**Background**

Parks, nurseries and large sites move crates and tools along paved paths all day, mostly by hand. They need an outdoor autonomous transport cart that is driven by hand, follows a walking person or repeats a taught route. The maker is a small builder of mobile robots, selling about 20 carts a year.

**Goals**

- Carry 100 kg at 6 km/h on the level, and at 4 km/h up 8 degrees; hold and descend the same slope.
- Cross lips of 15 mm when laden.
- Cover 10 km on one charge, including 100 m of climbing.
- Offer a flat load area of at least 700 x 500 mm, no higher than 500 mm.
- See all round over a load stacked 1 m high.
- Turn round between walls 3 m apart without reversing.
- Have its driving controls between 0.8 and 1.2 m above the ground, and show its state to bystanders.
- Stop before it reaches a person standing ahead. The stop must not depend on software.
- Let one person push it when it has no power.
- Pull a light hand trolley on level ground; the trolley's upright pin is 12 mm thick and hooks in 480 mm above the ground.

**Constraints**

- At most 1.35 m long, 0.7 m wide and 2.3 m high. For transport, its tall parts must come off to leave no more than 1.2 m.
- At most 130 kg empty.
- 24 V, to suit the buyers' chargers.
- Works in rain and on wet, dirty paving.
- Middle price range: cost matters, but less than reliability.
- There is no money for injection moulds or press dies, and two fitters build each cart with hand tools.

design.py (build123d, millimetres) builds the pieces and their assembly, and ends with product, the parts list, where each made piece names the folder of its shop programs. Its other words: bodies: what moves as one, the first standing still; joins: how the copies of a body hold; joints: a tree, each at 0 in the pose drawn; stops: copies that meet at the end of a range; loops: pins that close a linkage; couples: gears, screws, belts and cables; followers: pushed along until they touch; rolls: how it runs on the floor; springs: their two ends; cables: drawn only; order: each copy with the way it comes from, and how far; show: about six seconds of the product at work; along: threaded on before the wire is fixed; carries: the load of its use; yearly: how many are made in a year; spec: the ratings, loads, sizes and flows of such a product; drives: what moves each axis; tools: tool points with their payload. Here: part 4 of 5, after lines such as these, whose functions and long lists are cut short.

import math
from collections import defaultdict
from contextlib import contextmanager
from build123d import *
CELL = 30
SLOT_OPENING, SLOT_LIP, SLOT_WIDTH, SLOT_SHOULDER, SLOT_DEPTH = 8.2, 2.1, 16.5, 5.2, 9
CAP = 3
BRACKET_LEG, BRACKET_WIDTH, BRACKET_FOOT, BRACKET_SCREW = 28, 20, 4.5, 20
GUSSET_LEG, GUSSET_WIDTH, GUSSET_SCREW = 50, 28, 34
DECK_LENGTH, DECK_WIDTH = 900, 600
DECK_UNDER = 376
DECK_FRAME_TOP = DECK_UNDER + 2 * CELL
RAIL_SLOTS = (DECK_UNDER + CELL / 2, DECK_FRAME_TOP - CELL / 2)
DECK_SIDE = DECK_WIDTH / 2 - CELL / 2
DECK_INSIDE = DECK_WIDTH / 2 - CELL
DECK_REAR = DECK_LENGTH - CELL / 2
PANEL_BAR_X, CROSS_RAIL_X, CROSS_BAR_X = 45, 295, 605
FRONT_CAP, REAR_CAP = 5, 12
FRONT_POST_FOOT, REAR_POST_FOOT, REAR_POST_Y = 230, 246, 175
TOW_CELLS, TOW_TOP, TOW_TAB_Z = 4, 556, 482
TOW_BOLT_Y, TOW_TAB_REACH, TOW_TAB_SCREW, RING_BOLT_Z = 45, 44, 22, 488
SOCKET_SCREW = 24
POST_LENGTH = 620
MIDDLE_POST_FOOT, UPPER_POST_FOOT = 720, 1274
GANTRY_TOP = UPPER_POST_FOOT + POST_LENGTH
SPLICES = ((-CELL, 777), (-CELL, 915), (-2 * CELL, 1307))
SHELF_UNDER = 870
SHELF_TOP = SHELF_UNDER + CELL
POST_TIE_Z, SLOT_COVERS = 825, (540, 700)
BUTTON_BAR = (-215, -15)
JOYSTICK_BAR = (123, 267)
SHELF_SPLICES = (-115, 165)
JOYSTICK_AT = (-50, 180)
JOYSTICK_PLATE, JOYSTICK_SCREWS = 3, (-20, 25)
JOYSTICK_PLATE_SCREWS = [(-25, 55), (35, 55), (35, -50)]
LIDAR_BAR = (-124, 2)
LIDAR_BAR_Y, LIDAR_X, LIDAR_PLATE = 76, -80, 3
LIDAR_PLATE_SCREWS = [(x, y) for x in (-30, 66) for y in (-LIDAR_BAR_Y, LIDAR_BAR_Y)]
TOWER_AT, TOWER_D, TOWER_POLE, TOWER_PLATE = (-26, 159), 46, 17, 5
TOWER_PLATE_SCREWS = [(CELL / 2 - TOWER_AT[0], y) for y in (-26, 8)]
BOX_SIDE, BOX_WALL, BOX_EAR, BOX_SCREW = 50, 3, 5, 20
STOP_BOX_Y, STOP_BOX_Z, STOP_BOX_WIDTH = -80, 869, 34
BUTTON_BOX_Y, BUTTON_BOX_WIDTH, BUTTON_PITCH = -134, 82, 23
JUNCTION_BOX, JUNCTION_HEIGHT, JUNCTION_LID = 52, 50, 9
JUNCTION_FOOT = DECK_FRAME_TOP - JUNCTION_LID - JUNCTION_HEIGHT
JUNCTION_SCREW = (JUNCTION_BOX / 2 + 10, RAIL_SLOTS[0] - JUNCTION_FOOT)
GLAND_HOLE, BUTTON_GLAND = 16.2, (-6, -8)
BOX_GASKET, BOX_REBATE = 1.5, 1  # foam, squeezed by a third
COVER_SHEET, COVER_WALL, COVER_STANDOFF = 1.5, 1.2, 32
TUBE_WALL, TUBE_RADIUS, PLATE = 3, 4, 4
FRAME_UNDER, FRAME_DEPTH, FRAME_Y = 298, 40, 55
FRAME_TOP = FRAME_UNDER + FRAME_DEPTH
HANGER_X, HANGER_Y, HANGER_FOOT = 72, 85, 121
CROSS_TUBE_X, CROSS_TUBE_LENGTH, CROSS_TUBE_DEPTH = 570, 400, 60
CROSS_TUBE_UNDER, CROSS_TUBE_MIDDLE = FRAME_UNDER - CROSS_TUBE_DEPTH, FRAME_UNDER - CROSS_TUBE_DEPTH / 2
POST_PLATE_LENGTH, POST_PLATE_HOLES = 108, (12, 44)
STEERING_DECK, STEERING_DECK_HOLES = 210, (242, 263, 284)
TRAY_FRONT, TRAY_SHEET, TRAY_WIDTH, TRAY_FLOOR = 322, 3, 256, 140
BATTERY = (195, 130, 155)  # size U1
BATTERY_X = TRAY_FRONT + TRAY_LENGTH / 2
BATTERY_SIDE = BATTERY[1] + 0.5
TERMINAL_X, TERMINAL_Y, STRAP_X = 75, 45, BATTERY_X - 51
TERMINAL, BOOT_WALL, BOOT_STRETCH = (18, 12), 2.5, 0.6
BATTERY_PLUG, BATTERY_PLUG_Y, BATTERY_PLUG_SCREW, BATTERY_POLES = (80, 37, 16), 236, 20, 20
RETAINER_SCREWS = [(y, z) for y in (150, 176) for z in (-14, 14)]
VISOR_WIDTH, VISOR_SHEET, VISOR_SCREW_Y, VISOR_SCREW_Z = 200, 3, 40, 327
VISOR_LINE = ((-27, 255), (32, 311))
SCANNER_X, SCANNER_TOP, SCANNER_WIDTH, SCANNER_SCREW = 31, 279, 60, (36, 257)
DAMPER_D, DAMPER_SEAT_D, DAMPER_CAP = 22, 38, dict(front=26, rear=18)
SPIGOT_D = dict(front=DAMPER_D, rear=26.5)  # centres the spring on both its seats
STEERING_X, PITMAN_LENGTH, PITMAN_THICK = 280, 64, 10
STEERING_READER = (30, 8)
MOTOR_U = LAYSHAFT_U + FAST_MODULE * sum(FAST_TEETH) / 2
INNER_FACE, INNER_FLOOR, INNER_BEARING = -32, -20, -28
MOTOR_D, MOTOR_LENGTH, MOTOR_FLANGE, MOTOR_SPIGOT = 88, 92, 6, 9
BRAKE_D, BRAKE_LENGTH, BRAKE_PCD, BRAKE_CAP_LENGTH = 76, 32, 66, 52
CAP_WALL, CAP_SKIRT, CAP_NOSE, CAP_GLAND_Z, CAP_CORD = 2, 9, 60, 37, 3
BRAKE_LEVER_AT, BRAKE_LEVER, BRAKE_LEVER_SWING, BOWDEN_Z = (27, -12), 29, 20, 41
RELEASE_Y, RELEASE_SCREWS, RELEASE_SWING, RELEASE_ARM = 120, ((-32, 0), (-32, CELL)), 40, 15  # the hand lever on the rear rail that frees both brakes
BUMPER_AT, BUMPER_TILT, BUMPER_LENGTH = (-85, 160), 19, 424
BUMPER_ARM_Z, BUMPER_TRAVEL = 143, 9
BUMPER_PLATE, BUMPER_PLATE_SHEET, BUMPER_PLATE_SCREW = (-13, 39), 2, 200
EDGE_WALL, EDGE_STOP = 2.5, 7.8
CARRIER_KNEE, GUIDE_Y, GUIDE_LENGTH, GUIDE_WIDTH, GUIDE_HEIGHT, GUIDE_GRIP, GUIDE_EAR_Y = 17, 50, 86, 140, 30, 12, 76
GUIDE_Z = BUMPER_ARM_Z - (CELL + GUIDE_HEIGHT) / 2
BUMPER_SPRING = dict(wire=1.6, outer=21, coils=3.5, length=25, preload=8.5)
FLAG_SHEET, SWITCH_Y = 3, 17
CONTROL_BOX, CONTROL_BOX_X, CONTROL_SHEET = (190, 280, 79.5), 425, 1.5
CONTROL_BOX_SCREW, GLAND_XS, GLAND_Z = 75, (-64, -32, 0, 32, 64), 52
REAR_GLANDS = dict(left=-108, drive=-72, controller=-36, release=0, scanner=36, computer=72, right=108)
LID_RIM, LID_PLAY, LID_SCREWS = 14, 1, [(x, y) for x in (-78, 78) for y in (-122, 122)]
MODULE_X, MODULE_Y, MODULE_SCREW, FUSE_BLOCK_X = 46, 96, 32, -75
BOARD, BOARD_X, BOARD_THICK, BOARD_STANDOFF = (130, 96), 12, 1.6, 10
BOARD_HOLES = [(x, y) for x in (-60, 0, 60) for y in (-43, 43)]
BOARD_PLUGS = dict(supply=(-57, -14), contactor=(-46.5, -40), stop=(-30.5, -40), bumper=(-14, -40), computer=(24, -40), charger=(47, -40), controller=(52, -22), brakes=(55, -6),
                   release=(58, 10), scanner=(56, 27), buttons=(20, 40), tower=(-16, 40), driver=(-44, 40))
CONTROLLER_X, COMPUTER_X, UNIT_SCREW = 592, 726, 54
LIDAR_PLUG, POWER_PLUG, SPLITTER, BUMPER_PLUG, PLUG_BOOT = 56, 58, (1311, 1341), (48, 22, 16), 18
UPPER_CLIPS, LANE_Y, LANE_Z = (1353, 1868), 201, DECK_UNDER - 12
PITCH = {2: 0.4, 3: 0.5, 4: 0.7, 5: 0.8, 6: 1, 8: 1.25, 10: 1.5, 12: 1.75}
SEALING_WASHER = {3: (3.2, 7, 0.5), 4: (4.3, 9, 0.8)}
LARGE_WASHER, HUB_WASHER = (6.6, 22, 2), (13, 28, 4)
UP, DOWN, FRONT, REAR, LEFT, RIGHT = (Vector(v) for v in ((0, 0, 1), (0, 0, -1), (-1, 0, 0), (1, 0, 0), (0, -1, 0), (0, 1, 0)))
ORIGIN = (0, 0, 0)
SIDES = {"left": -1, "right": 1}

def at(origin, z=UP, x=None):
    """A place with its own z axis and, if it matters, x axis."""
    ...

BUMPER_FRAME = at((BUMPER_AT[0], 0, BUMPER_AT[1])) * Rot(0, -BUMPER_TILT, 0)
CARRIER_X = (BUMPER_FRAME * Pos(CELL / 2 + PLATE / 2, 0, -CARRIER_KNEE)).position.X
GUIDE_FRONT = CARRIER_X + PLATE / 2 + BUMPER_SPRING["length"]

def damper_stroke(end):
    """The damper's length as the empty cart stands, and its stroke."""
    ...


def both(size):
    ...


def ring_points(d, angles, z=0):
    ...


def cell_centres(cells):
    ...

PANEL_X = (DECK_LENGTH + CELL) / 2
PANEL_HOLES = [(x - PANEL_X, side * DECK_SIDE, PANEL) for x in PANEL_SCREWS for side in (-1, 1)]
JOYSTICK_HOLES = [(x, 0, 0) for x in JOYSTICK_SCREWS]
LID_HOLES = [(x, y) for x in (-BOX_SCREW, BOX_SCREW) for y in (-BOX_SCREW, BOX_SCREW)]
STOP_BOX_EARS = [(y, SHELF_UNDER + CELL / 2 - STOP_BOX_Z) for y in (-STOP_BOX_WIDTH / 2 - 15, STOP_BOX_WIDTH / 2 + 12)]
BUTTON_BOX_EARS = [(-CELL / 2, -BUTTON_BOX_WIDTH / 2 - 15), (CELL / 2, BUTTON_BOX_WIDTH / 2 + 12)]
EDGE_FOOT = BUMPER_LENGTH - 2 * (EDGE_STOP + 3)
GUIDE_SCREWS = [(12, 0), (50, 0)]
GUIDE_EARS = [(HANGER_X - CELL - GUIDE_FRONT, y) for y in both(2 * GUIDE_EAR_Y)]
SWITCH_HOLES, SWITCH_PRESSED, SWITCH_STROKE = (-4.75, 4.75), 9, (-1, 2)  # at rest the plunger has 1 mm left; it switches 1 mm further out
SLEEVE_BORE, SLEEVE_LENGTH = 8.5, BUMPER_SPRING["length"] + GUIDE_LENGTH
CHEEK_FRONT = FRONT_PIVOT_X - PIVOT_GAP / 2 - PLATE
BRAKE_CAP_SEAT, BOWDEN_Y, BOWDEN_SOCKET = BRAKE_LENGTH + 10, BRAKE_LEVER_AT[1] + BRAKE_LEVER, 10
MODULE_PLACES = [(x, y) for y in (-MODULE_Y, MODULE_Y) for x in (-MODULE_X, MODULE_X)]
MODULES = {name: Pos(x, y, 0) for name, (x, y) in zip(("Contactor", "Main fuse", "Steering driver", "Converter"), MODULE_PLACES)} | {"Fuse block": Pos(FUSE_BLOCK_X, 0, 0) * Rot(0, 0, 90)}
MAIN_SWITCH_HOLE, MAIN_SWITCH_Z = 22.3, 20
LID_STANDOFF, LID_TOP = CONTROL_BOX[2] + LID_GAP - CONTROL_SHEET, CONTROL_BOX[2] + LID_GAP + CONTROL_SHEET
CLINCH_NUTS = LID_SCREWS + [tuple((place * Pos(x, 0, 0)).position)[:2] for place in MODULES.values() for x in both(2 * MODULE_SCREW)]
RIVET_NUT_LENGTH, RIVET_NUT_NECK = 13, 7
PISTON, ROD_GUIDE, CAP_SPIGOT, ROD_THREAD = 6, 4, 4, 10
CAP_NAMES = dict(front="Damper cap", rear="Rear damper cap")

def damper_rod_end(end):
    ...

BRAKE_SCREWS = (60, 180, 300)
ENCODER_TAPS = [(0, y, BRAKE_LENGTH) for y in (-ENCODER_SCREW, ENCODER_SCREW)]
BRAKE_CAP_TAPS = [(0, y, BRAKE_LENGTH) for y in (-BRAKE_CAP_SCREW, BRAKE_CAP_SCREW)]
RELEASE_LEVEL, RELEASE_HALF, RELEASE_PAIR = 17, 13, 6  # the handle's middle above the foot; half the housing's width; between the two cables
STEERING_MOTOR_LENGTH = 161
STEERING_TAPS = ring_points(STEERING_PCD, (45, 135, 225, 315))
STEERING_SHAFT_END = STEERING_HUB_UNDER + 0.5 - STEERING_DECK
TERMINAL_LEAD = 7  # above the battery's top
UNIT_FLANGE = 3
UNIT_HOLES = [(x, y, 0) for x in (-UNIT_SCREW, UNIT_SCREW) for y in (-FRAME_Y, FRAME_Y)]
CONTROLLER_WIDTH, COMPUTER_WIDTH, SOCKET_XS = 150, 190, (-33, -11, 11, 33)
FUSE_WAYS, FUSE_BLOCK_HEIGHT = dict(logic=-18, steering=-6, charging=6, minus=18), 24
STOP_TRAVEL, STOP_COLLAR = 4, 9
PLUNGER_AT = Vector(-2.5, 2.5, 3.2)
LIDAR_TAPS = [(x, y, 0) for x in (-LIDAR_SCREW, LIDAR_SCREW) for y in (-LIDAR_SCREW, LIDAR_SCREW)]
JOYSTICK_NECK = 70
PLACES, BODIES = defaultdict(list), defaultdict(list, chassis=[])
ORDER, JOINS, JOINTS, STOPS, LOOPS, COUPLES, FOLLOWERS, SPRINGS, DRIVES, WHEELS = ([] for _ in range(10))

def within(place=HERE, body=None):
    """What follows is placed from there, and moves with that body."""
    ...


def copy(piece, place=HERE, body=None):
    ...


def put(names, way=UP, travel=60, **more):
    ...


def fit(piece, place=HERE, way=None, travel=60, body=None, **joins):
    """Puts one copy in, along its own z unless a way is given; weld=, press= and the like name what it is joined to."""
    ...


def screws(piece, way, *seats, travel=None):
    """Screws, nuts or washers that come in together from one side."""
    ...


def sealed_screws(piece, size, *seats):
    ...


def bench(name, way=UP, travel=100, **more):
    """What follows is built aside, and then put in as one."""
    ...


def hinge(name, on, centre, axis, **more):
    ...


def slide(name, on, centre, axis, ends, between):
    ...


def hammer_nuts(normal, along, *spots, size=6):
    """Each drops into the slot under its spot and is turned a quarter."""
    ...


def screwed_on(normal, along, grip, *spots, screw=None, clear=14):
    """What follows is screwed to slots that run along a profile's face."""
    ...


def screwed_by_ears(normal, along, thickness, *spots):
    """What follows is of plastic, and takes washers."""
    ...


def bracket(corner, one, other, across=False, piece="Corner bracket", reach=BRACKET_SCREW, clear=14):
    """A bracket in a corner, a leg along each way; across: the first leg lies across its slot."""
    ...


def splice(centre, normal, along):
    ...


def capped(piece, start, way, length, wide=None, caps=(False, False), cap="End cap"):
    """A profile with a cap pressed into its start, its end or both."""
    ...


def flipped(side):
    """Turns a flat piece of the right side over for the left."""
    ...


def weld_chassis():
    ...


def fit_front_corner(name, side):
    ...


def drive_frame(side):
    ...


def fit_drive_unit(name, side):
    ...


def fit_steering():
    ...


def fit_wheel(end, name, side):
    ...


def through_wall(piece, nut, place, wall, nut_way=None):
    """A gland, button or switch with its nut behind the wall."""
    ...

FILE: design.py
def fit_electrics():
    batteries = []
    for side in (-1, 1):  # each goes in with its leads on, and comes out by its plug
        with bench("battery", RIGHT * side, 140), within(Pos(BATTERY_X, side * BATTERY_SIDE / 2, TRAY_FLOOR) * Rot(0, 0, 90 - 90 * side)):
            batteries.append(fit("Battery"))
            for piece, x in zip(("Terminal fuse", "Terminal boot"), both(2 * TERMINAL_X)):
                fit(piece, Pos(x, TERMINAL_Y, BATTERY[2]), travel=20, press=batteries[-1:])
    strap = copy("Battery strap", Pos(STRAP_X, 0, TRAY_FLOOR))
    ORDER.append({"put": [strap], "in_place": "tied"})
    JOINS.extend([strap, other, "tie"] for other in batteries)  # a cam buckle draws it tight round both batteries and the tray's floor
    for side in (-1, 1):
        face = CROSS_TUBE_X - CELL / 2
        fit("Battery retainer", Pos(face, side * BATTERY_SIDE, CROSS_TUBE_MIDDLE) * flipped(side), RIGHT * side)
        screws("Screw M5x16", FRONT, *[(face - TRAY_SHEET, side * y, CROSS_TUBE_MIDDLE + z) for y, z in RETAINER_SCREWS])
    for piece, x in (("Motor controller", CONTROLLER_X), ("Computer", COMPUTER_X)):
        with within(Pos(x, 0, FRAME_TOP)):
            fit(piece)
            screws("Screw M5x16", UP, *[(u, v, UNIT_FLANGE) for u, v, _ in UNIT_HOLES])
    length, width, height = CONTROL_BOX
    with within(Pos(CONTROL_BOX_X, 0, FRAME_TOP)):
        with bench("control box"):
            box = fit("Control box")
            for x, y in CLINCH_NUTS:
                fit("Clinch nut M4", at((x, y, 0), DOWN), travel=10, press=[box])
            with within(Pos(BOARD_X, 0, 0)):
                for x, y in BOARD_HOLES:
                    fit("Standoff M3x10", Pos(x, y, 0), DOWN, 15, press=[box])
                fit("Relay board", Pos(0, 0, BOARD_STANDOFF), travel=height)
                screws("Screw M3x6", UP, *[(x, y, BOARD_STANDOFF + BOARD_THICK) for x, y in BOARD_HOLES])
            through_wall("Main switch", "Switch nut", at((0, -width / 2, MAIN_SWITCH_Z), LEFT), CONTROL_SHEET)
            for piece, place in MODULES.items():
                with within(place):
                    fit(piece, Pos(0, 0, CONTROL_SHEET), travel=height)
                    screws("Screw M4x8", UP, *[(x, 0, CONTROL_SHEET + 3) for x in both(2 * MODULE_SCREW)])
            in_sides = [at((x, side * width / 2, GLAND_Z), RIGHT * side) for side in (-1, 1) for x in GLAND_XS]
            for place in in_sides + [at((length / 2, y, GLAND_Z), REAR) for y in REAR_GLANDS.values()]:
                through_wall("Cable gland", "Gland nut", place, CONTROL_SHEET)
            screws("Lid standoff", UP, *[(x, y, CONTROL_SHEET) for x, y in LID_SCREWS], travel=10)
        screws("Screw M5x16", UP, *[(x, y, CONTROL_SHEET) for x in both(2 * CONTROL_BOX_SCREW) for y in both(2 * FRAME_Y)])
        with bench("control lid", UP, 20), within(at((0, 0, LID_TOP), DOWN)):
            lid = fit("Control lid")
            fit("Lid gasket", Pos(0, 0, CONTROL_SHEET), travel=20, glue=[lid])
        sealed_screws("Screw M4x10", 4, *[(x, y, LID_TOP) for x, y in LID_SCREWS])


def post_on_plate(piece, x, y, foot, heights, normal, way, caps=(False, False)):
    """A profile whose slot is screwed to a plate of the chassis."""
    spots = [Vector(x, y, z) + normal * CELL / 2 for z in heights]
    with bench("post", way, 40):
        capped(piece, (x, y, foot), UP, 0, caps=caps)
        hammer_nuts(normal, UP, *spots)
    screws("Screw M6x12", normal, *[spot + normal * PLATE for spot in spots])


def fit_nose():
    """Scanner, visor and bumper."""
    with bench("scanner", FRONT), within(Pos(SCANNER_X, 0, SCANNER_TOP)):
        fit("Scanner")
        fit("Scanner bracket")
        screws("Screw M4x8", UP, *[(0, y, TRAY_SHEET) for y in (-18, 18)])
    screws("Screw M5x16", FRONT, *[(CHEEK_FRONT - TRAY_SHEET, y, SCANNER_SCREW[1]) for y in both(2 * SCANNER_SCREW[0])])
    face = HANGER_X - CELL / 2
    fit("Visor", Pos(face - VISOR_SHEET / 2, 0, VISOR_LINE[1][1]), FRONT)
    screws("Screw M5x16", FRONT, *[(face - VISOR_SHEET, y, VISOR_SCREW_Z) for y in both(2 * VISOR_SCREW_Y)])
    half = HANGER_Y + CELL / 2 - CAP
    with bench("hanger bar", FRONT):
        capped("Hanger bar", (face - CELL / 2, -half, BUMPER_ARM_Z), RIGHT, 2 * half, caps=(True, True))
    for side in (-1, 1):
        bracket((face, side * HANGER_Y, BUMPER_ARM_Z + CELL / 2), FRONT, UP, across=True)
    root, top = face - CELL, GUIDE_Z + GUIDE_HEIGHT / 2
    pins = [Vector(CARRIER_X + PLATE / 2, y, GUIDE_Z) for y in both(2 * GUIDE_Y)]
    with screwed_by_ears(DOWN, RIGHT, GUIDE_GRIP, *[(GUIDE_FRONT + x, y, top) for x, y in GUIDE_EARS]), bench("bumper", DOWN, 40):
        fit("Bumper arm", at((root, 0, BUMPER_ARM_Z), FRONT))
        with screwed_by_ears(DOWN, REAR, GUIDE_GRIP, *[(GUIDE_FRONT + x, y, top) for x, y in GUIDE_SCREWS]):
            guide = fit("Bumper guide", Pos(GUIDE_FRONT, 0, GUIDE_Z), DOWN)
        for name, side in SIDES.items():
            with within(at((GUIDE_FRONT + GUIDE_LENGTH - SWITCH_PRESSED, side * SWITCH_Y, top - GUIDE_GRIP), DOWN, RIGHT)):
                pair = put([copy("Bumper switch"), copy("Switch plunger", body=f"{name} plunger")])
                slide(f"{name} plunger", "chassis", PLUNGER_AT, RIGHT, list(SWITCH_STROKE), [pair, pair])
                FOLLOWERS.append({"joint": f"{name} plunger", "between": [pair[1], "Bumper flag-1"], "toward": 1})
                screws("Tapping screw 2.2x13", UP, *[(x, 0, 6.4) for x in SWITCH_HOLES])
        with within(body="bumper"):
            flag = fit("Bumper flag", at((GUIDE_FRONT + GUIDE_LENGTH, 0, GUIDE_Z), REAR))
            screws("Screw M8x130", REAR, *[pin + REAR * (SLEEVE_LENGTH + FLAG_SHEET) for pin in pins])
            for pin in pins:
                fit("Bumper sleeve", at(pin, REAR), FRONT, SLEEVE_LENGTH + 20)
                spring = fit("Bumper spring", at(pin, REAR), FRONT, 40)
                SPRINGS.append({"copy": spring, "from": ["bumper", pin], "to": ["chassis", pin + REAR * BUMPER_SPRING["length"]]})
            with bench("bumper bar", FRONT, 30):
                with within(BUMPER_FRAME):
                    bar = fit("Bumper bar", at((0, -BUMPER_LENGTH / 2, 0), RIGHT))
                    stops = [Vector(-CELL / 2, y, 0) for y in both(EDGE_FOOT + EDGE_STOP)]  # jammed in the slot, they keep the edge from sliding
                    hammer_nuts(FRONT, RIGHT, *stops)
                    screws("Set screw M6x8", FRONT, *[stop + REAR * (SLOT_DEPTH - 8) for stop in stops])
                    fit("Bumper edge", Pos(-CELL / 2, 0, 0), FRONT, snap=[bar])
                    with screwed_on(UP, RIGHT, BUMPER_PLATE_SHEET, *[(0, y, CELL / 2) for y in both(2 * BUMPER_PLATE_SCREW)], screw="Button screw M6x10"):
                        fit("Bumper plate", Pos(0, 0, CELL / 2))
                    with screwed_on(REAR, RIGHT, PLATE, *[(CELL / 2, y, 0) for y in both(2 * GUIDE_Y)]):
                        carrier = fit("Bumper carrier", Pos(CELL / 2 + PLATE / 2, 0, -CARRIER_KNEE) * Rot(0, BUMPER_TILT, 0), REAR)
            screws("Lock nut M8", FRONT, *[pin + FRONT * PLATE for pin in pins], travel=15)
    # A hit on one end also rocks the bar, by 4 degrees at the side stop, which frees both switches; only the straight stroke is listed
    slide("bumper", "chassis", (CARRIER_X, 0, GUIDE_Z), REAR, [0, BUMPER_TRAVEL], [[flag, guide], [carrier, guide]])
    for side in (-1, 1):
        bracket((root, side * CELL / 2, BUMPER_ARM_Z), FRONT, RIGHT * side, piece="Gusset bracket", reach=GUSSET_SCREW)


RELEASE_AT = at((DECK_LENGTH, RELEASE_Y, RAIL_SLOTS[0]), REAR, RIGHT)


def fit_release_lever():
    """Lifted, it locks, frees both brakes so that the cart can be pushed, and opens the stop loop."""
    with within(RELEASE_AT), screwed_on(UP, REAR, BRACKET_FOOT, *RELEASE_SCREWS):
        pair = put([copy("Release lever"), copy("Release handle", body="release handle")], UP, 20)
        hinge("release handle", "chassis", ORIGIN, UP, range=[0, RELEASE_SWING], holds_by=pair)
        STOPS.extend({"joint": "release handle", "at": angle, "between": pair[::-1]} for angle in (0, RELEASE_SWING))


def fit_deck():
    middle = DECK_UNDER + CELL
    for side in (-1, 1):
        outward = RIGHT * side
        post_on_plate("Hanger", HANGER_X, side * HANGER_Y, HANGER_FOOT, [FRONT_POST_FOOT + z for z in POST_PLATE_HOLES], outward, FRONT, (True, False))
        post_on_plate("Front deck post", CROSS_RAIL_X, side * HANGER_Y, FRONT_POST_FOOT, STEERING_DECK_HOLES, outward, FRONT)
        post_on_plate("Rear deck post", DECK_REAR, side * REAR_POST_Y, REAR_POST_FOOT, [REAR_POST_FOOT + z for z in POST_PLATE_HOLES], -outward, outward)
    fit_nose()
    with bench("deck frame"):
        front = fit("Front rail", at((CELL / 2, FRONT_CAP - DECK_WIDTH / 2, middle), RIGHT, UP))
        for piece, x, z in (("Cross bar", PANEL_BAR_X, RAIL_SLOTS[1]), ("Cross rail", CROSS_RAIL_X, middle), ("Cross bar", CROSS_BAR_X, RAIL_SLOTS[1]), ("Cross rail", DECK_REAR, middle)):
            fit(piece, at((x, -DECK_INSIDE, z), RIGHT, UP), UP)
        for side in (-1, 1):
            rail = fit("Side rail", at((CELL, side * DECK_SIDE, middle), REAR, UP), RIGHT * side)
            screws("Button screw M8x45", FRONT, *[(-SLOT_LIP, side * DECK_SIDE, z) for z in RAIL_SLOTS])
            fit("Front corner cap", at((CELL / 2, side * (DECK_WIDTH / 2 - FRONT_CAP), middle), RIGHT * side, UP), travel=10, glue=[front])
            fit("Rear corner cap", at((DECK_LENGTH, side * DECK_SIDE, middle), REAR, UP), travel=10, glue=[rail])
            for x, way, slots in ((PANEL_BAR_X, REAR, RAIL_SLOTS[1:]), (CROSS_RAIL_X, FRONT, RAIL_SLOTS), (CROSS_BAR_X, FRONT, RAIL_SLOTS[1:]), (DECK_REAR, FRONT, RAIL_SLOTS)):
                for z in slots:
                    bracket(Vector(x, side * DECK_INSIDE, z) + way * CELL / 2, way, LEFT * side, clear=35)
    for side in (-1, 1):
        for x, y in ((CROSS_RAIL_X, HANGER_Y), (DECK_REAR, REAR_POST_Y)):
            bracket((x, side * (y + CELL / 2), DECK_UNDER), DOWN, RIGHT * side)
    with screwed_on(DOWN, REAR, BRACKET_FOOT, (DECK_REAR, -DECK_SIDE, DECK_UNDER)):
        fit("Charging socket", Pos(DECK_REAR, SOCKET_SCREW - DECK_SIDE, DECK_UNDER), DOWN, 20)
    spots = [Vector(DECK_LENGTH, y, z) for y in both(2 * TOW_BOLT_Y) for z in RAIL_SLOTS]
    back = DECK_LENGTH + 2 * CELL
    with screwed_on(REAR, RIGHT, 2 * CELL + LARGE_WASHER[2], *spots, screw="Screw M6x70"):
        fit("Towing spacer", at((DECK_LENGTH + CELL / 2, 0, DECK_UNDER), UP, RIGHT), REAR)
        with bench("towing block", REAR):
            capped("Towing block", (back - CELL / 2, 0, DECK_UNDER), UP, TOW_TOP - DECK_UNDER, RIGHT, (False, True), "Towing block cap")
        screws("Large washer", REAR, *[spot + REAR * 2 * CELL for spot in spots])
    with screwed_on(REAR, UP, PLATE, *[(back, y, TOW_TAB_Z - TOW_TAB_SCREW) for y in cell_centres(TOW_CELLS)]):
        fit("Towing tab", Pos(back, 0, TOW_TAB_Z), REAR)
    ring = (back - CELL / 2, TOW_CELLS * CELL / 2, RING_BOLT_Z)
    hammer_nuts(RIGHT, UP, ring)
    fit("Ring bolt", at(ring, RIGHT, UP), travel=15)


def close_box(lid, width):
    with within(at((0, -width / 2, 0), LEFT)):
        fit("Box gasket", Pos(0, 0, -BOX_REBATE), travel=10)
        with bench("lid", UP, 30):
            fit(lid)
            if lid == "Stop box lid":
                through_wall("Cable gland", "Gland nut", Pos(0, 0, BOX_WALL), BOX_WALL)
        screws("Tapping screw 2.9x13", UP, *[(x, y, BOX_WALL) for x, y in LID_HOLES])


def fit_front_controls():
    """Junction box and signal tower."""
    with screwed_by_ears(FRONT, RIGHT, BOX_EAR, (0, TOWER_AT[1] + JUNCTION_SCREW[0], RAIL_SLOTS[0])):
        with bench("junction box", FRONT), within(Pos(*TOWER_AT, JUNCTION_FOOT)):
            box = fit("Junction box")
            fit("Grommet", way=DOWN, travel=10, snap=[box])
    fit("Junction lid", Pos(*TOWER_AT, JUNCTION_FOOT + JUNCTION_HEIGHT), travel=10)
    with within(Pos(*TOWER_AT, DECK_FRAME_TOP)), screwed_on(UP, RIGHT, TOWER_PLATE, *TOWER_PLATE_SCREWS):
        with bench("tower", UP, 30):
            fit("Tower plate")
            put([copy(f"Tower {part}", Pos(0, 0, TOWER_PLATE)) for part in ("pole", "green lens", "amber lens", "red lens", "cap")], UP, 25)
            fit("Tower nut", at((0, 0, 0), DOWN), travel=15)


SHELF_CORNERS = [(side * (DECK_INSIDE - CELL), LEFT * side, RAIL_SLOTS) for side in (-1, 1)] + [(side * CELL / 2, RIGHT * side, RAIL_SLOTS[1:]) for side in (-1, 1)]


def fit_shelf_posts():
    for k in (-1, 0, 1):
        fit("Shelf post", Pos(-CELL / 2, k * (DECK_INSIDE - CELL / 2), DECK_UNDER), FRONT)
    for y, way, slots in SHELF_CORNERS:
        for z in slots:
            bracket((0, y, z), FRONT, way, across=True)


def fit_shelf():
    x, middle = -CELL / 2, SHELF_UNDER + CELL / 2
    with bench("shelf", FRONT):
        fit("Cross bar", at((x, -DECK_INSIDE, middle), RIGHT))
        for piece, (start, end), bar_x, cap, y in (("Button bar", BUTTON_BAR, -1.5 * CELL, "End cap", SHELF_SPLICES[0]), ("Joystick bar", JOYSTICK_BAR, -2 * CELL, "Wide end cap", SHELF_SPLICES[1])):
            with bench("shelf bar", FRONT):
                capped(piece, (bar_x, start, middle), RIGHT, end - start, REAR, (True, True), cap)
            splice((-CELL, y, SHELF_UNDER), DOWN, RIGHT)
    for y, way, _ in SHELF_CORNERS:
        bracket((x, y, SHELF_UNDER), DOWN, way)
    with screwed_by_ears(FRONT, RIGHT, BOX_EAR, *[(-2 * CELL, STOP_BOX_Y + y, STOP_BOX_Z + z) for y, z in STOP_BOX_EARS]):
        with bench("stop box", FRONT), within(Pos(-2 * CELL - BOX_EAR - BOX_SIDE / 2, STOP_BOX_Y, STOP_BOX_Z)):
            fit("Stop box")
            with within(at(FRONT * BOX_SIDE / 2, FRONT, UP)):
                fit("Button nut", at(DOWN * BOX_WALL, DOWN), travel=8)
                pair = put([copy("Stop button"), copy("Stop button head", body="stop button")], UP, 30)
                slide("stop button", "chassis", (0, 0, 0), DOWN, [0, STOP_TRAVEL], [pair, pair])
            close_box("Stop box lid", STOP_BOX_WIDTH)
    with screwed_by_ears(UP, RIGHT, BOX_EAR, *[(u - CELL, BUTTON_BOX_Y + v, SHELF_TOP) for u, v in BUTTON_BOX_EARS]):
        with bench("button box"), within(Pos(-CELL, BUTTON_BOX_Y, SHELF_TOP + BOX_EAR + BOX_SIDE / 2)):
            fit("Button box")
            through_wall("Cable gland", "Gland nut", at((BUTTON_GLAND[0], BUTTON_BOX_WIDTH / 2, BUTTON_GLAND[1]), RIGHT), BOX_WALL)
            for k in (1, 0, -1):
                through_wall("Push button", "Button nut", Pos(0, k * BUTTON_PITCH, BOX_SIDE / 2), BOX_WALL, LEFT)
            close_box("Button box lid", BUTTON_BOX_WIDTH)
    with within(Pos(*JOYSTICK_AT, SHELF_TOP)), screwed_on(UP, RIGHT, JOYSTICK_PLATE, *JOYSTICK_PLATE_SCREWS):
        with bench("joystick"):
            fit("Joystick plate")
            put([copy("Joystick", Pos(0, 0, JOYSTICK_PLATE)), copy("Joystick knob", Pos(0, 0, JOYSTICK_PLATE + JOYSTICK_NECK + 2))])
            screws("Sunk screw M4x10", DOWN, *JOYSTICK_HOLES)


def fit_gantry():
    for side in (-1, 1):
        tie, inward = Vector(-CELL / 2, side * DECK_INSIDE, POST_TIE_Z), LEFT * side
        for k, (piece, foot) in enumerate((("Lower post", DECK_UNDER), ("Gantry post", MIDDLE_POST_FOOT), ("Gantry post", UPPER_POST_FOOT))):
            with bench("gantry post", FRONT if k else UP, 70):
                capped(piece, (-(k + 0.5) * CELL, side * DECK_SIDE, foot), UP, POST_LENGTH, RIGHT, (k > 0, True))
                if not k:
                    hammer_nuts(inward, UP, tie)
            for x, z in SPLICES:
                if x == -k * CELL:
                    splice((x, side * DECK_WIDTH / 2, z), RIGHT * side, UP)
        screws("Large washer", inward, tie + inward * CELL)
        screws("Screw M6x40", inward, tie + inward * (CELL + LARGE_WASHER[2]))
    x = -2.5 * CELL
    with bench("top bar"):
        fit("Cross bar", at((x, -DECK_INSIDE, GANTRY_TOP - CELL / 2), RIGHT))
        for y in both(2 * LIDAR_BAR_Y):
            with bench("lidar bar"):
                capped("Lidar bar", (LIDAR_BAR[0], y, GANTRY_TOP + CELL / 2), REAR, LIDAR_BAR[1] - LIDAR_BAR[0], caps=(True, True))
            for way in (FRONT, REAR):
                bracket(Vector(x, y, GANTRY_TOP) + way * CELL / 2, DOWN, way, across=True)
        with within(Pos(LIDAR_X, 0, GANTRY_TOP + CELL)), screwed_on(UP, REAR, LIDAR_PLATE, *LIDAR_PLATE_SCREWS):
            with bench("lidar"):
                fit("Lidar plate")
                put([copy(f"Lidar {part}", Pos(0, 0, LIDAR_PLATE)) for part in ("base", "window", "top")])
                screws("Screw M4x10", DOWN, *LIDAR_TAPS)
    for side in (-1, 1):
        bracket((x, side * DECK_INSIDE, GANTRY_TOP - CELL), DOWN, LEFT * side)


CLIP_AT = (-3 * CELL - 7, -DECK_SIDE)
LIDAR_PLUG_AT, POWER_PLUG_AT = at((-100, -DECK_SIDE, 1214), (-1, 0, 5), RIGHT), at((-87, -272, 1224), (-1, 0, 6), RIGHT)
LIDAR_LOOP = (Vector(-165, -28, 1874), Vector(-118, -95, 1872))
DATA_RUN, POWER_RUN = (Vector(-69, -278, 1092), Vector(-70, -264, 940)), (Vector(-66, -268, 1092), Vector(-70, -260, 940))
BUMPER_PLUG_AT = at((-6, 3, BUMPER_ARM_Z + (CELL + BUMPER_PLUG[2]) / 2), (3, -5, 0), UP)


def on_run(run, share):
    return run[0] + (run[1] - run[0]) * share


def fit_cable_fittings():
    for z in UPPER_CLIPS:
        fit("Cable clip", at((-3 * CELL, -DECK_SIDE, z), FRONT, UP), travel=10, snap=["Gantry post-2"])
    for x, rail in ((CELL / 2, "Front rail-1"), (CROSS_RAIL_X, "Cross rail-1")):
        for y in both(2 * LANE_Y):
            fit("Cable hanger", at((x, y, DECK_UNDER), DOWN, RIGHT), travel=10, snap=[rail])
    for post, y, way in (("Shelf post-1", CELL - DECK_INSIDE, RIGHT), ("Shelf post-2", -CELL / 2, LEFT), ("Shelf post-2", CELL / 2, RIGHT)):
        for z in SLOT_COVERS:
            fit("Slot cover", at((-CELL / 2, y, z), way, UP), travel=10, snap=[post])
    for z in SLOT_COVERS:  # over the stop button's lead
        fit("Slot cover", at((-CELL, 0, z), FRONT, UP), travel=10, snap=["Shelf post-2"])
    for piece, place in (("Lead splitter", Pos(*CLIP_AT, SPLITTER[0])), ("Power plug", POWER_PLUG_AT), ("Lidar plug", LIDAR_PLUG_AT)):
        fit(piece, place, FRONT)
    for piece, run in (("Cable marker", LIDAR_LOOP), ("Lead marker", DATA_RUN)):
        fit(piece, at(on_run(run, 0.22), run[1] - run[0]), FRONT)
    fit("Cable tie", at((on_run(DATA_RUN, 0.92) + on_run(POWER_RUN, 0.92)) / 2, UP, RIGHT), FRONT)
    fit("Bumper plug", BUMPER_PLUG_AT, UP, 20)
    fit("Plug boot", BUMPER_PLUG_AT * Pos(0, 0, BUMPER_PLUG[0] / 2), travel=3)
    for y in both(2 * BATTERY_PLUG_Y):
        spot = (CROSS_BAR_X, y, DECK_FRAME_TOP - CELL)
        with screwed_by_ears(DOWN, RIGHT, BOX_EAR, spot):
            fit("Battery plug", at(spot, DOWN), travel=20)


def close_deck():
    with within(Pos(PANEL_X, 0, DECK_FRAME_TOP)):
        hammer_nuts(UP, REAR, *[(x, y, 0) for x, y, _ in PANEL_HOLES], size=5)
        fit("Deck panel", travel=20)
        screws("Sunk screw M5x12", UP, *PANEL_HOLES)


weld_chassis()
for side_name, side_sign in SIDES.items():
    fit_front_corner(side_name, side_sign)
    fit_drive_unit(side_name, side_sign)
fit_steering()
fit_electrics()
fit_deck()
fit_release_lever()
fit_shelf_posts()
fit_front_controls()
fit_shelf()
fit_gantry()
fit_cable_fittings()
close_deck()
for side_name, side_sign in SIDES.items():
    fit_wheel("front", side_name, side_sign)
    fit_wheel("rear", side_name, side_sign)

# ---------------------------------------------------------------- what each piece is made of, or bought as

PIECES = {}


def made(material, finish, *names):
    PIECES.update({name: {"folder": name.lower().replace(" ", "_"), "material": material, "finish": finish} for name in names})


def bought(name, sold_as, finish, material, grams=None, threads=(), **more):
    PIECES[name] = {"bought": sold_as, "finish": finish, "material": material, "threads": list(threads), **({"grams": grams} if grams else {}), **more}


def thread(male, d, start, way, length, pitch=None):
    return {"male": male, "d": d, "pitch": pitch or PITCH[d], "from": Vector(start), "to": Vector(start) + way * length}


def taps(d, way, depth, *mouths, pitch=None):
    return [thread(False, d, mouth, way, depth, pitch) for mouth in mouths]


BLACK, WHITE, STEEL, ZINC = "#17181b paint", "#ecebf2 plastic", "steel", "zinc steel"
made("aluminium 6063-T6", "aluminium", "Side rail", "Front rail", "Cross rail", "Cross bar", "Lower post", "Gantry post", "Shelf post", "Button bar", "Joystick bar", "Lidar bar",
     "Front deck post", "Rear deck post", "Hanger", "Hanger bar", "Bumper arm", "Bumper bar", "Towing block", "Towing spacer")
made("mild steel S235", BLACK, "Chassis rail", "Front tube", "Rear tube", "Cross tube", "Front beam", "Rear beam", "Pivot cheek", "Cheek web", "Battery tray", "Steering deck", "Post plate",
     "Post ledge", "Pivot bracket", "Damper lug", "Front pivot tube", "Kingpin boss", "Battery retainer", "Scanner bracket")
made("structural steel S355", BLACK, "Front arm", "Arm gusset", "Knuckle web", "Knuckle arm", "Knuckle ear", "Stub axle", "Steering arm", "Steering hub")
made("structural steel S355", ZINC, "Tower plate")
made("mild steel S235", ZINC, "Splice plate", "Bumper carrier", "Bumper flag")
made("mild steel S235", "#f0f0ee paint", "Towing tab")
made("mild steel S235", "#8b8e94 paint", "Rim half")
made("stainless steel 303", "stainless steel", "Pivot pin", "Kingpin", "Bumper sleeve", "Seal sleeve")
made("free-cutting steel 11SMnPb30", ZINC, "Tie rod", "Bearing spacer")
made("case-hardening steel 16MnCr5", "blackened steel", "Motor pinion", "Layshaft", "Fast gear", "Slow gear")
made("alloy steel 42CrMo4", ZINC, "Output shaft")
made("aluminium 6061-T6", "aluminium", "Inner case", "Outer case", "Front hub", "Rear hub")
made("aluminium 6061-T6", "#8f929c paint", "Rear pivot tube")
made("aluminium 5052-H32", "aluminium", "Lidar plate", "Joystick plate", "Control box", "Control lid")
made("aluminium 5052-H32", "#e6ddc9 paint", "Deck panel")
made("aluminium 5052-H32", "#8ea3ad paint", "Bumper plate")
made("aluminium 5052-H32", "#6f6f82 paint", "Visor")
made("spring steel", "#6f958e paint", "Front spring")
made("spring steel", "#8e2c22 paint", "Rear spring")
made("stainless steel 304", "stainless steel", "Bumper spring")
made("PA12", WHITE, "Front corner cap", "Rear corner cap", "Junction box", "Junction lid")
made("PA12", "#dddbd6 plastic", "Stop box", "Stop box lid", "Button box", "Button box lid")
made("PA12", "black plastic", "Bumper guide", "Brake cap")
made("ASA", "#a3a2ad plastic", "Wheel cover")
made("rubber EPDM", "black rubber", "Battery pad")
made("foam", "black rubber", "Lid gasket", "Box gasket")  # closed-cell EPDM
made("FR4", "green plastic", "Relay board")

for kind, standard in (("Screw", "ISO4762"), ("Button screw", "ISO7380"), ("Sunk screw", "ISO10642"), ("Bolt", "ISO4017"), ("Lock nut", "ISO7040"), ("Thin nut", "ISO4035"), ("Washer", "ISO7089"),
                       ("Set screw", "ISO4026"), ("Tapping screw", "TAPPING"), ("Dowel", "ISO2338"), ("Clinch nut", "CLINCH"), ("Standoff", "STANDOFF")):
    PIECES.update({name: {"bought": f"{standard} {name.split()[-1]}", "finish": ZINC} for name in PLACES if name.rpartition(" ")[0] == kind})
PIECES.update({name: {"bought": f"BEARING {name.split()[1]}"} for name in PLACES if name.startswith("Bearing 6")})
PIECES.update({f"Sealing washer M{size}": {"bought": f"NYLON M{size}"} for size in SEALING_WASHER})
PIECES["Cap O-ring"] = {"bought": f"ORING {MOTOR_D}x{CAP_CORD}"}
for name in [name for name in PLACES if name.startswith("Key ")]:
    bought(name, f"parallel key DIN 6885 A {name.split()[1]}", STEEL, "steel C45")
for size in (5, 6):
    bought(f"Hammer nut M{size}", f"hammer nut for profile 30, slot 8, M{size}, with a leaf spring that keeps it in its place", ZINC, "mild steel S235", threads=taps(size, DOWN, 5.8, (0, 0, 1.6)))
bought("Corner bracket", "die-cast corner bracket 28 x 28 x 20 for profile 30", "aluminium", "aluminium A380")
bought("Gusset bracket", "die-cast corner bracket 50 x 50 x 28 for profile 30", "aluminium", "aluminium A380")
for name, size in (("End cap", "30 x 30"), ("Wide end cap", "30 x 60"), ("Towing block cap", "30 x 120")):
    bought(name, f"push-in end cap for profile {size}", "#c9cacd plastic", "PA6")
bought("Tube plug", "ribbed plug for tube 60 x 30 x 3", "#c3d2d6 plastic", "LDPE")
bought("Beam plug", "ribbed plug for tube 30 x 30 x 3", "black plastic", "LDPE")
bought("Ring bolt", "ring bolt M6", "stainless steel", "stainless steel 304", threads=[thread(True, 6, ORIGIN, DOWN, 8)])
bought("Rivet nut", "blind rivet nut M5, countersunk head, sheet 1.5-4, steel", ZINC, "mild steel S235", threads=taps(5, DOWN, RIVET_NUT_LENGTH - RIVET_NUT_NECK, (0, 0, -RIVET_NUT_NECK)))
STANDOFFS = {"Cover standoff": (COVER_STANDOFF, 12), "Lid standoff": (LID_STANDOFF, 6)}  # length, stud
for name, (length, stud) in STANDOFFS.items():
    bought(name, f"hexagon standoff M4 x {length:g}, male and female", ZINC, "mild steel S235", threads=[thread(True, 4, ORIGIN, DOWN, stud), *taps(4, DOWN, 10, (0, 0, length))])
bought("Large washer", "washer ISO 7094 M6", ZINC, "mild steel S235")
bought("Hub washer", "thick washer 13 x 28 x 4", ZINC, "steel C45")
bought("Ball spacer", "spacer sleeve 8.2 x 11 x 4", ZINC, "mild steel S235")
bought("Spring pin 3x14", "spring pin ISO 8752 3 x 14", "blackened steel", "spring steel")
bought("Pivot bush", "flanged composite bush 16 x 18 x 17", STEEL, "phosphor bronze")
bought("Pivot shim", "shim washer 10.5 x 25 x 0.5", "stainless steel", "stainless steel 304")
bought("Eye bush", "wrapped composite bush 12 x 14 x 15", STEEL, "phosphor bronze")
bought("Eye sleeve", "ground spacer sleeve 8.2 x 12 x 16", "stainless steel", "stainless steel 303")
bought("Motor seal", "radial shaft seal 10 x 22 x 7", "black rubber", "rubber NBR")
bought("Output seal", "radial shaft seal 32 x 45 x 7", "black rubber", "rubber NBR")
bought("Rod end", "rod end, male, M8", ZINC, "steel C45", threads=[thread(True, 8, (0, 0, -17), DOWN, 25)])
bought("Rod end ball", "rod end, male, M8", "chrome", "bearing steel 100Cr6")
for end, (name, grams) in {"front": ("Front damper", 170), "rear": ("Rear damper", 230)}.items():
    sold_as = f"hydraulic damper for a coil spring, 22 mm body, {round(damper_stroke(end)[1])} mm stroke"
    bought(name, sold_as, "blackened steel", "mild steel S235", grams)
    bought(f"{name} rod", sold_as, "chrome", "steel C45", threads=[thread(True, 8, (0, 0, damper_rod_end(end)), DOWN, ROD_THREAD + 2)])
bought("Bump stop", "bump stop 20 x 12 for an 8 mm rod", "black rubber", "rubber NR")

for end, name in CAP_NAMES.items():
    bought(name, f"damper eye with spring seat, M8, {SPIGOT_D[end]} mm spigot", "blackened steel", "mild steel S235", threads=taps(8, UP, ROD_THREAD + 2, (0, 0, -DAMPER_CAP[end] - CAP_SPIGOT)))
bought("Tyre", "tyre 3.00-6 with inner tube", "black rubber", "rubber NR", 1250)
bought("Inner tube", "tyre 3.00-6 with inner tube", "black rubber", "rubber NR", 220)
DRIVE_MOTOR = "permanent-magnet DC motor 24 V 250 W, 1.04 N m rated at 2300 rpm, 2.2 N m peak, 3400 rpm unloaded, flange mounted"
bought("Drive motor", DRIVE_MOTOR, BLACK, "mild steel S235", 1650, taps(4, UP, 10, *ring_points(BRAKE_PCD, BRAKE_SCREWS, -MOTOR_LENGTH)))
bought("Drive motor armature", DRIVE_MOTOR, "copper", "electrical steel M400-50A", 1200)
BRAKE = "spring-applied brake 24 V 7 W 2.5 N m with a cam release lever"
bought("Brake", BRAKE, ZINC, "mild steel S235", 640, taps(3, DOWN, 8, *ENCODER_TAPS, *BRAKE_CAP_TAPS))
bought("Brake lever", BRAKE, ZINC, "mild steel S235")
bought("Brake disc", BRAKE, "#4a4038 plastic", "mild steel S235", 50)
RELEASE = "locking hand lever for two Bowden cables, 10 mm pull, with a sealed switch 24 V 1 A"
bought("Release lever", RELEASE, BLACK, "aluminium A380", 90)
bought("Release handle", RELEASE, "yellow plastic", "aluminium A380", 50)
for name, finish, grams in (("Motor encoder", "black plastic", 12), ("Motor encoder ring", STEEL, 10)):
    bought(name, "magnetic incremental encoder 5 V, 64 pulses, for a 10 mm shaft", finish, "PA6", grams)
STEERING_MOTOR = "planetary gear motor 24 V 60 W, 308:1, 40 N m rated, 80 N m peak, 9.7 rpm"
bought("Steering motor", STEERING_MOTOR, BLACK, "mild steel S235", 2200, taps(5, UP, 11, *STEERING_TAPS))
bought("Steering motor shaft", STEERING_MOTOR, STEEL, "steel C45", 160, taps(6, UP, 14, (0, 0, STEERING_SHAFT_END)))
for name, finish, grams in (("Steering encoder", "black plastic", 15), ("Steering encoder ring", "aluminium", 35)):
    bought(name, "absolute magnetic ring encoder 5 V, 14 bit, for a 15 mm shaft", finish, "aluminium 6061-T6", grams)
bought("Battery", "sealed lead battery 12 V 35 Ah, size U1", "#1d1e22 plastic", "ABS", 10800)
bought("Terminal boot", "insulating boot for a battery terminal", "black rubber", "rubber EPDM")
bought("Terminal fuse", "insulating boot for a battery terminal, with a terminal fuse 80 A 58 V", "black rubber", "rubber EPDM")
bought("Battery plug", "keyed battery plug pair, 2 poles, 24 V 75 A", "black plastic", "PC", 60)
bought("Battery strap", "webbing strap 20 mm with buckle", "black fabric", "fabric", 30, flexible=True)
bought("Motor controller", "two-channel motor controller 24 V 2 x 50 A with its own logic supply, a hardware enable and two low-side brake outputs, IP65", "black paint", "aluminium 6063-T6", 850)
bought("Computer", "fanless navigation computer 12 V 30 W with inertial sensor, IP65", "#55585e paint", "aluminium 6063-T6", 1500)
bought("Converter", "DC converter 24 V to 12 V 10 A", "aluminium", "aluminium A380", 130)
bought("Steering driver", "DC servo driver 24 V 10 A with a hardware enable", "black plastic", "PA6", 80)
bought("Contactor", "contactor 24 V coil 3 W, 100 A, with a mirror contact", "black plastic", "PA6", 120)
bought("Main fuse", "bolt-down fuse 60 A 32 V in its holder", "black plastic", "PA6", 50)
bought("Fuse block", "blade fuse block 32 V, three fuses of 10 A, with minus bar and two through terminals", "black plastic", "PA6", 70)
bought("Main switch", "sealed battery isolator switch 100 A", "red plastic", "PA6", 60, [thread(True, 22, ORIGIN, DOWN, 10, 1)])
bought("Cable gland", "cable gland M16 x 1.5", "#dcd8cc plastic", "PA6", threads=[thread(True, 16, ORIGIN, DOWN, 8, 1.5)])
bought("Grommet", "rubber grommet for an 8 mm hole, 8 x 5, 1.5 mm panel", "black rubber", "rubber EPDM", flexible=True)
for name, d, pitch, height in (("Switch nut", 22, 1, 4), ("Gland nut", 16, 1.5, 4), ("Button nut", 16, 1, 3), ("Tower nut", TOWER_POLE, 1, 6)):
    bought(name, f"panel nut M{d} x {pitch}", ZINC, "brass C360", threads=taps(d, UP, height, ORIGIN, pitch=pitch))
STOP_BUTTON = "emergency stop button 16 mm, 40 mm head, latching, 2 NC, 24 V 3 A"
bought("Stop button", STOP_BUTTON, "#f5b516 plastic", "PA6", 20, [thread(True, 16, ORIGIN, DOWN, 10, 1)])
bought("Stop button head", STOP_BUTTON, "#e8231a plastic", "PA6", 12)
bought("Push button", "sealed push button 16 mm, one changeover contact, 24 V 1 A", "black plastic", "PA6", 10, [thread(True, 16, ORIGIN, DOWN, 17, 1)])
for name, finish in (("Bumper switch", "black plastic"), ("Switch plunger", "red plastic")):
    bought(name, "sealed subminiature long-stroke microswitch 24 V 2 A, 3 mm stroke", finish, "PA6")
bought("Bumper edge", "hollow safety edge 23 x 27 with end caps, for slot 8, contact chain 24 V 0.5 A that opens when pressed", "black rubber", "rubber EPDM")
bought("Charging socket", "charging socket 24 V 8 A with a contact that the plug opens, in a boot", "black rubber", "PA6", 70)
bought("Cable clip", "push-in cable clip for slot 8", "black plastic", "PA6")
bought("Slot cover", "push-in cover strip for slot 8, 30 long", "#c9cacd plastic", "PA6")
bought("Cable hanger", "push-in cable bundle hanger for slot 8", "black plastic", "PA6")
bought("Lidar plug", "sealed inline network coupler with its two plugs, 8 poles", WHITE, "PA6", 15)
bought("Power plug", "sealed inline barrel plug and socket, 12 V 2 A", "black plastic", "PVC", 8)
bought("Lead splitter", "moulded cable splitter, one lead into two", "black plastic", "PVC", 3)
bought("Cable marker", "marker sleeve for a 7 mm cable", WHITE, "PVC")
bought("Lead marker", "marker sleeve for a 4.5 mm cable", WHITE, "PVC")
bought("Cable tie", "cable tie 3.6 mm", "black plastic", "PA6")
bought("Bumper plug", "sealed inline plug and socket, 4 poles, 24 V 5 A", "#4f8fe0 plastic", "PA6", 12)
bought("Plug boot", "strain relief boot for a 5 mm cable", "black plastic", "PVC")
bought("Scanner", "2D safety laser scanner 24 V 3 W, 270 degrees, switched protective fields, two self-testing outputs", "black plastic", "PC", 250, taps(4, DOWN, 8, (0, -18, 0), (0, 18, 0)))
LIDAR = "3D lidar 12 V 10 W, 16 lines, 360 degrees"
bought("Lidar base", LIDAR, "aluminium", "aluminium 6061-T6", 330, taps(4, UP, 9, *LIDAR_TAPS))
bought("Lidar window", LIDAR, "#1388e0 plastic", "PC", 440)
bought("Lidar top", LIDAR, "aluminium", "aluminium 6061-T6", 100)
TOWER = "signal tower 24 V 3 W, three colours, on a pole"
bought("Tower pole", TOWER, "#e8e6e2 paint", "aluminium 6063-T6", 130, [thread(True, TOWER_POLE, ORIGIN, DOWN, 14, 1)])
for part, finish in (("green lens", "#12b868"), ("amber lens", "#f58216"), ("red lens", "#e3241c"), ("cap", "#e8e6e2")):
    bought(f"Tower {part}", TOWER, f"{finish} plastic", "PC", 10 if part == "cap" else 35)
JOYSTICK = "wheelchair joystick module 12 to 24 V with display"
bought("Joystick", JOYSTICK, "#22232e plastic", "ABS", 420, taps(4, UP, 10, *JOYSTICK_HOLES))
bought("Joystick knob", JOYSTICK, "black rubber", "rubber EPDM", 40)

# ---------------------------------------------------------------- cables

CABLES = []
RED, GREY = "red rubber", "#77787c rubber"


def cable(d, *corners, finish="black rubber", bend=None):
    """Straight runs joined by bends; a corner is a point of the chassis, or a list [body, point]."""
    stops = [(corner[0], Vector(corner[1])) if isinstance(corner, list) else ("chassis", Vector(corner)) for corner in corners]
    runs = [b - a for (_, a), (_, b) in zip(stops, stops[1:])]
    rooms = [run.length * (0.96 if k in (0, len(runs) - 1) else 0.49) for k, run in enumerate(runs)]
    through = [[*stops[0], runs[0].normalized()]]
    for k, (body, corner) in enumerate(stops[1:-1]):
        back = min((bend or 3.6 * d) * math.tan(math.radians(runs[k].get_angle(runs[k + 1])) / 2), *rooms[k : k + 2])
        through += [[body, corner - runs[k].normalized() * back, runs[k].normalized()], [body, corner + runs[k + 1].normalized() * back, runs[k + 1].normalized()]]
    CABLES.append({"d": d, "finish": finish, "through": through + [[*stops[-1], runs[-1].normalized()]]})


GLAND_LEVEL, SOCKET_Z = FRAME_TOP + GLAND_Z, FRAME_TOP + 20
BOX_FLOOR, TERMINAL_Z = FRAME_TOP + CONTROL_SHEET, TRAY_FLOOR + BATTERY[2] + TERMINAL_LEAD
TERMINAL_SIDE, BOX_REAR = BATTERY_SIDE / 2 + TERMINAL_Y, CONTROL_BOX_X + CONTROL_BOX[0] / 2
CONTACTOR, FUSE, DRIVER, CONVERTER = (Vector(CONTROL_BOX_X + x, y, BOX_FLOOR) for x, y in MODULE_PLACES)


def to_gland(k, lane):
    """From a lane beside the control box, through its gland k."""
    x, side = CONTROL_BOX_X + GLAND_XS[k], math.copysign(1, lane)
    return (x - 45 * (1 if k < 2 or side > 0 else -1), lane, LANE_Z), (x, lane, GLAND_LEVEL), (x, side * 118, GLAND_LEVEL)


def to_board(plug):
    x, y = BOARD_PLUGS[plug]
    return [(CONTROL_BOX_X + BOARD_X + x, y, z) for z in (GLAND_LEVEL, FRAME_TOP + BOARD_STANDOFF + BOARD_THICK)]


def to_rear_gland(name, reach=40):
    return [(BOX_REAR + x, REAR_GLANDS[name], GLAND_LEVEL) for x in (reach, -18)]


def to_fuse(way, side):
    """Down to a terminal of the fuse block: side -1 is the way in, 1 the way out."""
    x, y = CONTROL_BOX_X + FUSE_BLOCK_X + 10 * side, FUSE_WAYS[way]
    return (x, y, BOX_FLOOR + 64 + 4 * side), (x, y, BOX_FLOOR + FUSE_BLOCK_HEIGHT)


def from_fuse(way, side=1):
    return reversed(to_fuse(way, side))


def to_socket(unit_x, k, lane, level=SOCKET_Z):
    """From a lane into socket k of the motor controller or the computer."""
    x, half = unit_x + SOCKET_XS[k], (CONTROLLER_WIDTH if unit_x == CONTROLLER_X else COMPUTER_WIDTH) / 2 + 10
    return (x, lane, level), *([(x, lane, SOCKET_Z)] if level != SOCKET_Z else []), (x, math.copysign(half, lane), SOCKET_Z)


def plug_ends(place, length):
    return [(place * Pos(0, 0, z)).position for z in (-length / 2 - 20, -length / 2, length / 2, length / 2 + 20)]


def lay_supply():
    far, level, stud = CROSS_BAR_X + BATTERY_PLUG_SCREW, DECK_FRAME_TOP - CELL - BATTERY_PLUG[2] / 2, CONTROL_BOX_X + GLAND_XS[4]
    inner, outer = (BATTERY_PLUG_Y + y for y in both(BATTERY_POLES))
    for side, finish, end in ((-1, RED, FUSE + (18, 0, 26)), (1, "black rubber", CONVERTER + (18, 0, 26))):
        for x, pole in ((BATTERY_X - TERMINAL_X, outer), (BATTERY_X + TERMINAL_X, inner)):
            cable(6, *[(x, side * (TERMINAL_SIDE + TERMINAL[0] / 2 + y), TERMINAL_Z) for y in (0, 32)], (x, side * 178, 362), (x, side * pole, level), (far - BATTERY_PLUG[0], side * pole, level))
        cable(6, (far, side * inner, level), *[(far + 22, side * y, level) for y in (inner, 186)], (580, side * 186, GLAND_LEVEL), (stud, side * 186, GLAND_LEVEL), (stud, side * MODULE_Y, GLAND_LEVEL), end, finish=finish)
    cable(6, (far, -outer, level), *[(far + 32, y, z) for y, z in ((-outer, level), (-190, RAIL_SLOTS[1]), (190, RAIL_SLOTS[1]), (outer, level))], (far, outer, level))
    cable(6, (far, inner, level), *[(far + 22, y, level) for y in (inner, 124)], *to_socket(CONTROLLER_X, 0, 124, level))
    switch, level = Vector(CONTROL_BOX_X, 10 - CONTROL_BOX[1] / 2, FRAME_TOP + MAIN_SWITCH_Z), FUSE.Z + 21
    cable(6, (FUSE.X - 22, FUSE.Y, level), (switch.X + 4, FUSE.Y, level), (switch.X + 4, switch.Y, level), finish=RED)
    cable(6, switch + (-5, 0, 2), CONTACTOR + (41, 0, 34), CONTACTOR + (14, 0, 34), finish=RED)
    cable(6, CONTACTOR + (-10, 4, 34), (CONTACTOR.X - 10, REAR_GLANDS["drive"], GLAND_LEVEL), to_rear_gland("drive", 39)[0], *to_socket(CONTROLLER_X, 0, -124, GLAND_LEVEL + 10), finish=RED)
    cable(4, switch + (0, 0, 7), switch + (0, 25, 7), switch + (0, 62, 40), *to_fuse("logic", -1), finish=RED)
    cable(3, *from_fuse("logic"), *to_board("supply"), finish=RED)
    cable(3, *from_fuse("logic"), CONVERTER + (-14, -12, 58), CONVERTER + (-14, -12, 26), finish=RED)
    cable(3, CONVERTER + (18, -4, 26), CONVERTER + (18, -4, 62), *to_board("supply"))
    cable(4, CONVERTER + (18, 5, 26), CONVERTER + (18, 5, 66), DRIVER + (18, 17, 66), DRIVER + (18, 17, 27))
    cable(3, *reversed(to_board("contactor")), CONTACTOR + (-22, 10, GLAND_LEVEL - BOX_FLOOR + 12), CONTACTOR + (-22, 10, 14))  # coil and mirror contact
    cable(2, *reversed(to_board("contactor")), CONTACTOR + (-12, -2, GLAND_LEVEL - BOX_FLOOR + 4), CONTACTOR + (-12, -2, 35), finish=RED)  # precharge
    cable(4, CONTACTOR + (-10, 0, 35), CONTACTOR + (-10, 0, 68), *to_fuse("steering", -1), finish=RED)
    cable(4, *from_fuse("steering"), DRIVER + (10, 17, 68), DRIVER + (10, 17, 27), finish=RED)
    cable(4, CONVERTER + (0, -18, 26), (CONVERTER.X, CONVERTER.Y - 18, GLAND_LEVEL), *reversed(to_rear_gland("computer")), *to_socket(COMPUTER_X, 1, 135, GLAND_LEVEL))
    socket = Vector(DECK_REAR - 9, SOCKET_SCREW - DECK_SIDE, LANE_Z)
    cable(5, socket, socket + FRONT * 60, (600, -228, LANE_Z), *to_gland(3, -228), *to_fuse("charging", -1))  # plus, minus and the inhibit's pair
    cable(4, *from_fuse("charging"), FUSE + (-18, 0, 66), FUSE + (-18, 0, 26), finish=RED)
    cable(4, *from_fuse("minus"), CONVERTER + (14, 0, 62), CONVERTER + (14, 0, 26))
    cable(3, *from_fuse("minus", -1), *to_board("charger"), finish=GREY)


def lay_drive_cables(name, side):
    """Motor, brake and encoder leads with a loop at the swing arm, and the Bowden cable from the release lever."""
    def on_arm(u, w, v=0, body=f"{name} rear arm"):
        return [body, (drive_frame(side) * Pos(MOTOR_U - u, v, INNER_FACE - w)).position]

    def loop(u, w, lane):
        return on_arm(u, w), on_arm(u, w, 75 * side), (670, side * (lane - 20), 280)

    brushes, gland, out = MOTOR_LENGTH - 18, MOTOR_LENGTH + CAP_GLAND_Z, CAP_NOSE + 42
    cable(8, on_arm(MOTOR_D / 2 + 8, brushes), *loop(84, brushes, 150), to_socket(CONTROLLER_X, 1, side * 150, 315)[0], *to_socket(CONTROLLER_X, 1, side * 150))
    cable(4, on_arm(24, gland + 2.5), *loop(out, gland + 2.5, 138), to_socket(CONTROLLER_X, 2, side * 138, 315)[0], *to_socket(CONTROLLER_X, 2, side * 138))
    cable(4, on_arm(BRAKE_D / 2, gland - 7.5), on_arm(BRAKE_D / 2 + 3, gland - 7.5), on_arm(CAP_NOSE - 8, gland - 2.5), *loop(out, gland - 2.5, 128),
          (648, side * 112, 320), (648, side * 112, GLAND_LEVEL), *to_rear_gland(name), *to_board("brakes"))
    level, nipple = MOTOR_LENGTH + BOWDEN_Z, (RELEASE_AT * Pos(RELEASE_ARM, -6, RELEASE_LEVEL + side * RELEASE_PAIR / 2)).position
    run = [(nipple.X, nipple.Y, 280), (870, side * 16, 205), on_arm(160, level, -BOWDEN_Y)]
    cable(5, (nipple.X, nipple.Y, RAIL_SLOTS[0] - RELEASE_HALF), *run, on_arm(CAP_NOSE - BOWDEN_SOCKET, level, -BOWDEN_Y), bend=50)
    cable(1.5, ["release handle", nipple], *run, on_arm(2.5 - BRAKE_LEVER_AT[0], level, -BOWDEN_Y, f"{name} brake lever"), finish=STEEL, bend=50)


def lay_motor_cables():
    for name, side in SIDES.items():
        lay_drive_cables(name, side)
    cable(4, *reversed(to_board("controller")), *reversed(to_rear_gland("controller")), (CONTROLLER_X, -90, GLAND_LEVEL), *to_socket(CONTROLLER_X, 3, -104, GLAND_LEVEL), finish=GREY)
    switch = (RELEASE_AT * Pos(-12, -RELEASE_HALF, RELEASE_LEVEL)).position
    cable(4, switch, switch + DOWN * 22, (862, 118, switch.Z - 22), (840, 122, GLAND_LEVEL + 2), (652, 122, GLAND_LEVEL + 2), (640, 0, GLAND_LEVEL), *to_rear_gland("release"), *to_board("release"), finish=GREY)
    lead, gap = STEERING_DECK + STEERING_MOTOR_LENGTH - 14, TRAY_FRONT
    cable(5, (STEERING_X, 35, lead), (STEERING_X, 54, lead), (gap, 54, lead), (gap, 150, lead), *to_gland(0, 182), (DRIVER.X - 12, DRIVER.Y + 17, DRIVER.Z + 27))
    reader = Vector(STEERING_X, STEERING_READER[0] + 10, STEERING_DECK - PLATE - 5)
    nook = Vector(TRAY_FRONT - 6, 112, reader.Z)  # between the steering deck's cheek and the battery tray, out of the tyre's reach
    cable(4, reader, reader + RIGHT * 16, (nook.X, 86, nook.Z), nook, (nook.X, nook.Y, FRAME_UNDER), (nook.X, 140, 340), *to_gland(1, 190), (DRIVER.X + 14, DRIVER.Y + 17, DRIVER.Z + 27), finish=GREY)
    cable(4, *reversed(to_socket(COMPUTER_X, 3, -125, GLAND_LEVEL)), *to_socket(CONTROLLER_X, 3, -110, GLAND_LEVEL), finish=GREY)
    cable(5, *reversed(to_socket(COMPUTER_X, 2, -220)), *to_gland(2, -220), *to_board("computer"), finish=GREY)
    cable(3, *reversed(to_board("driver")), DRIVER + (0, 17, GLAND_LEVEL - BOX_FLOOR + 8), DRIVER + (0, 17, 27), finish=GREY)
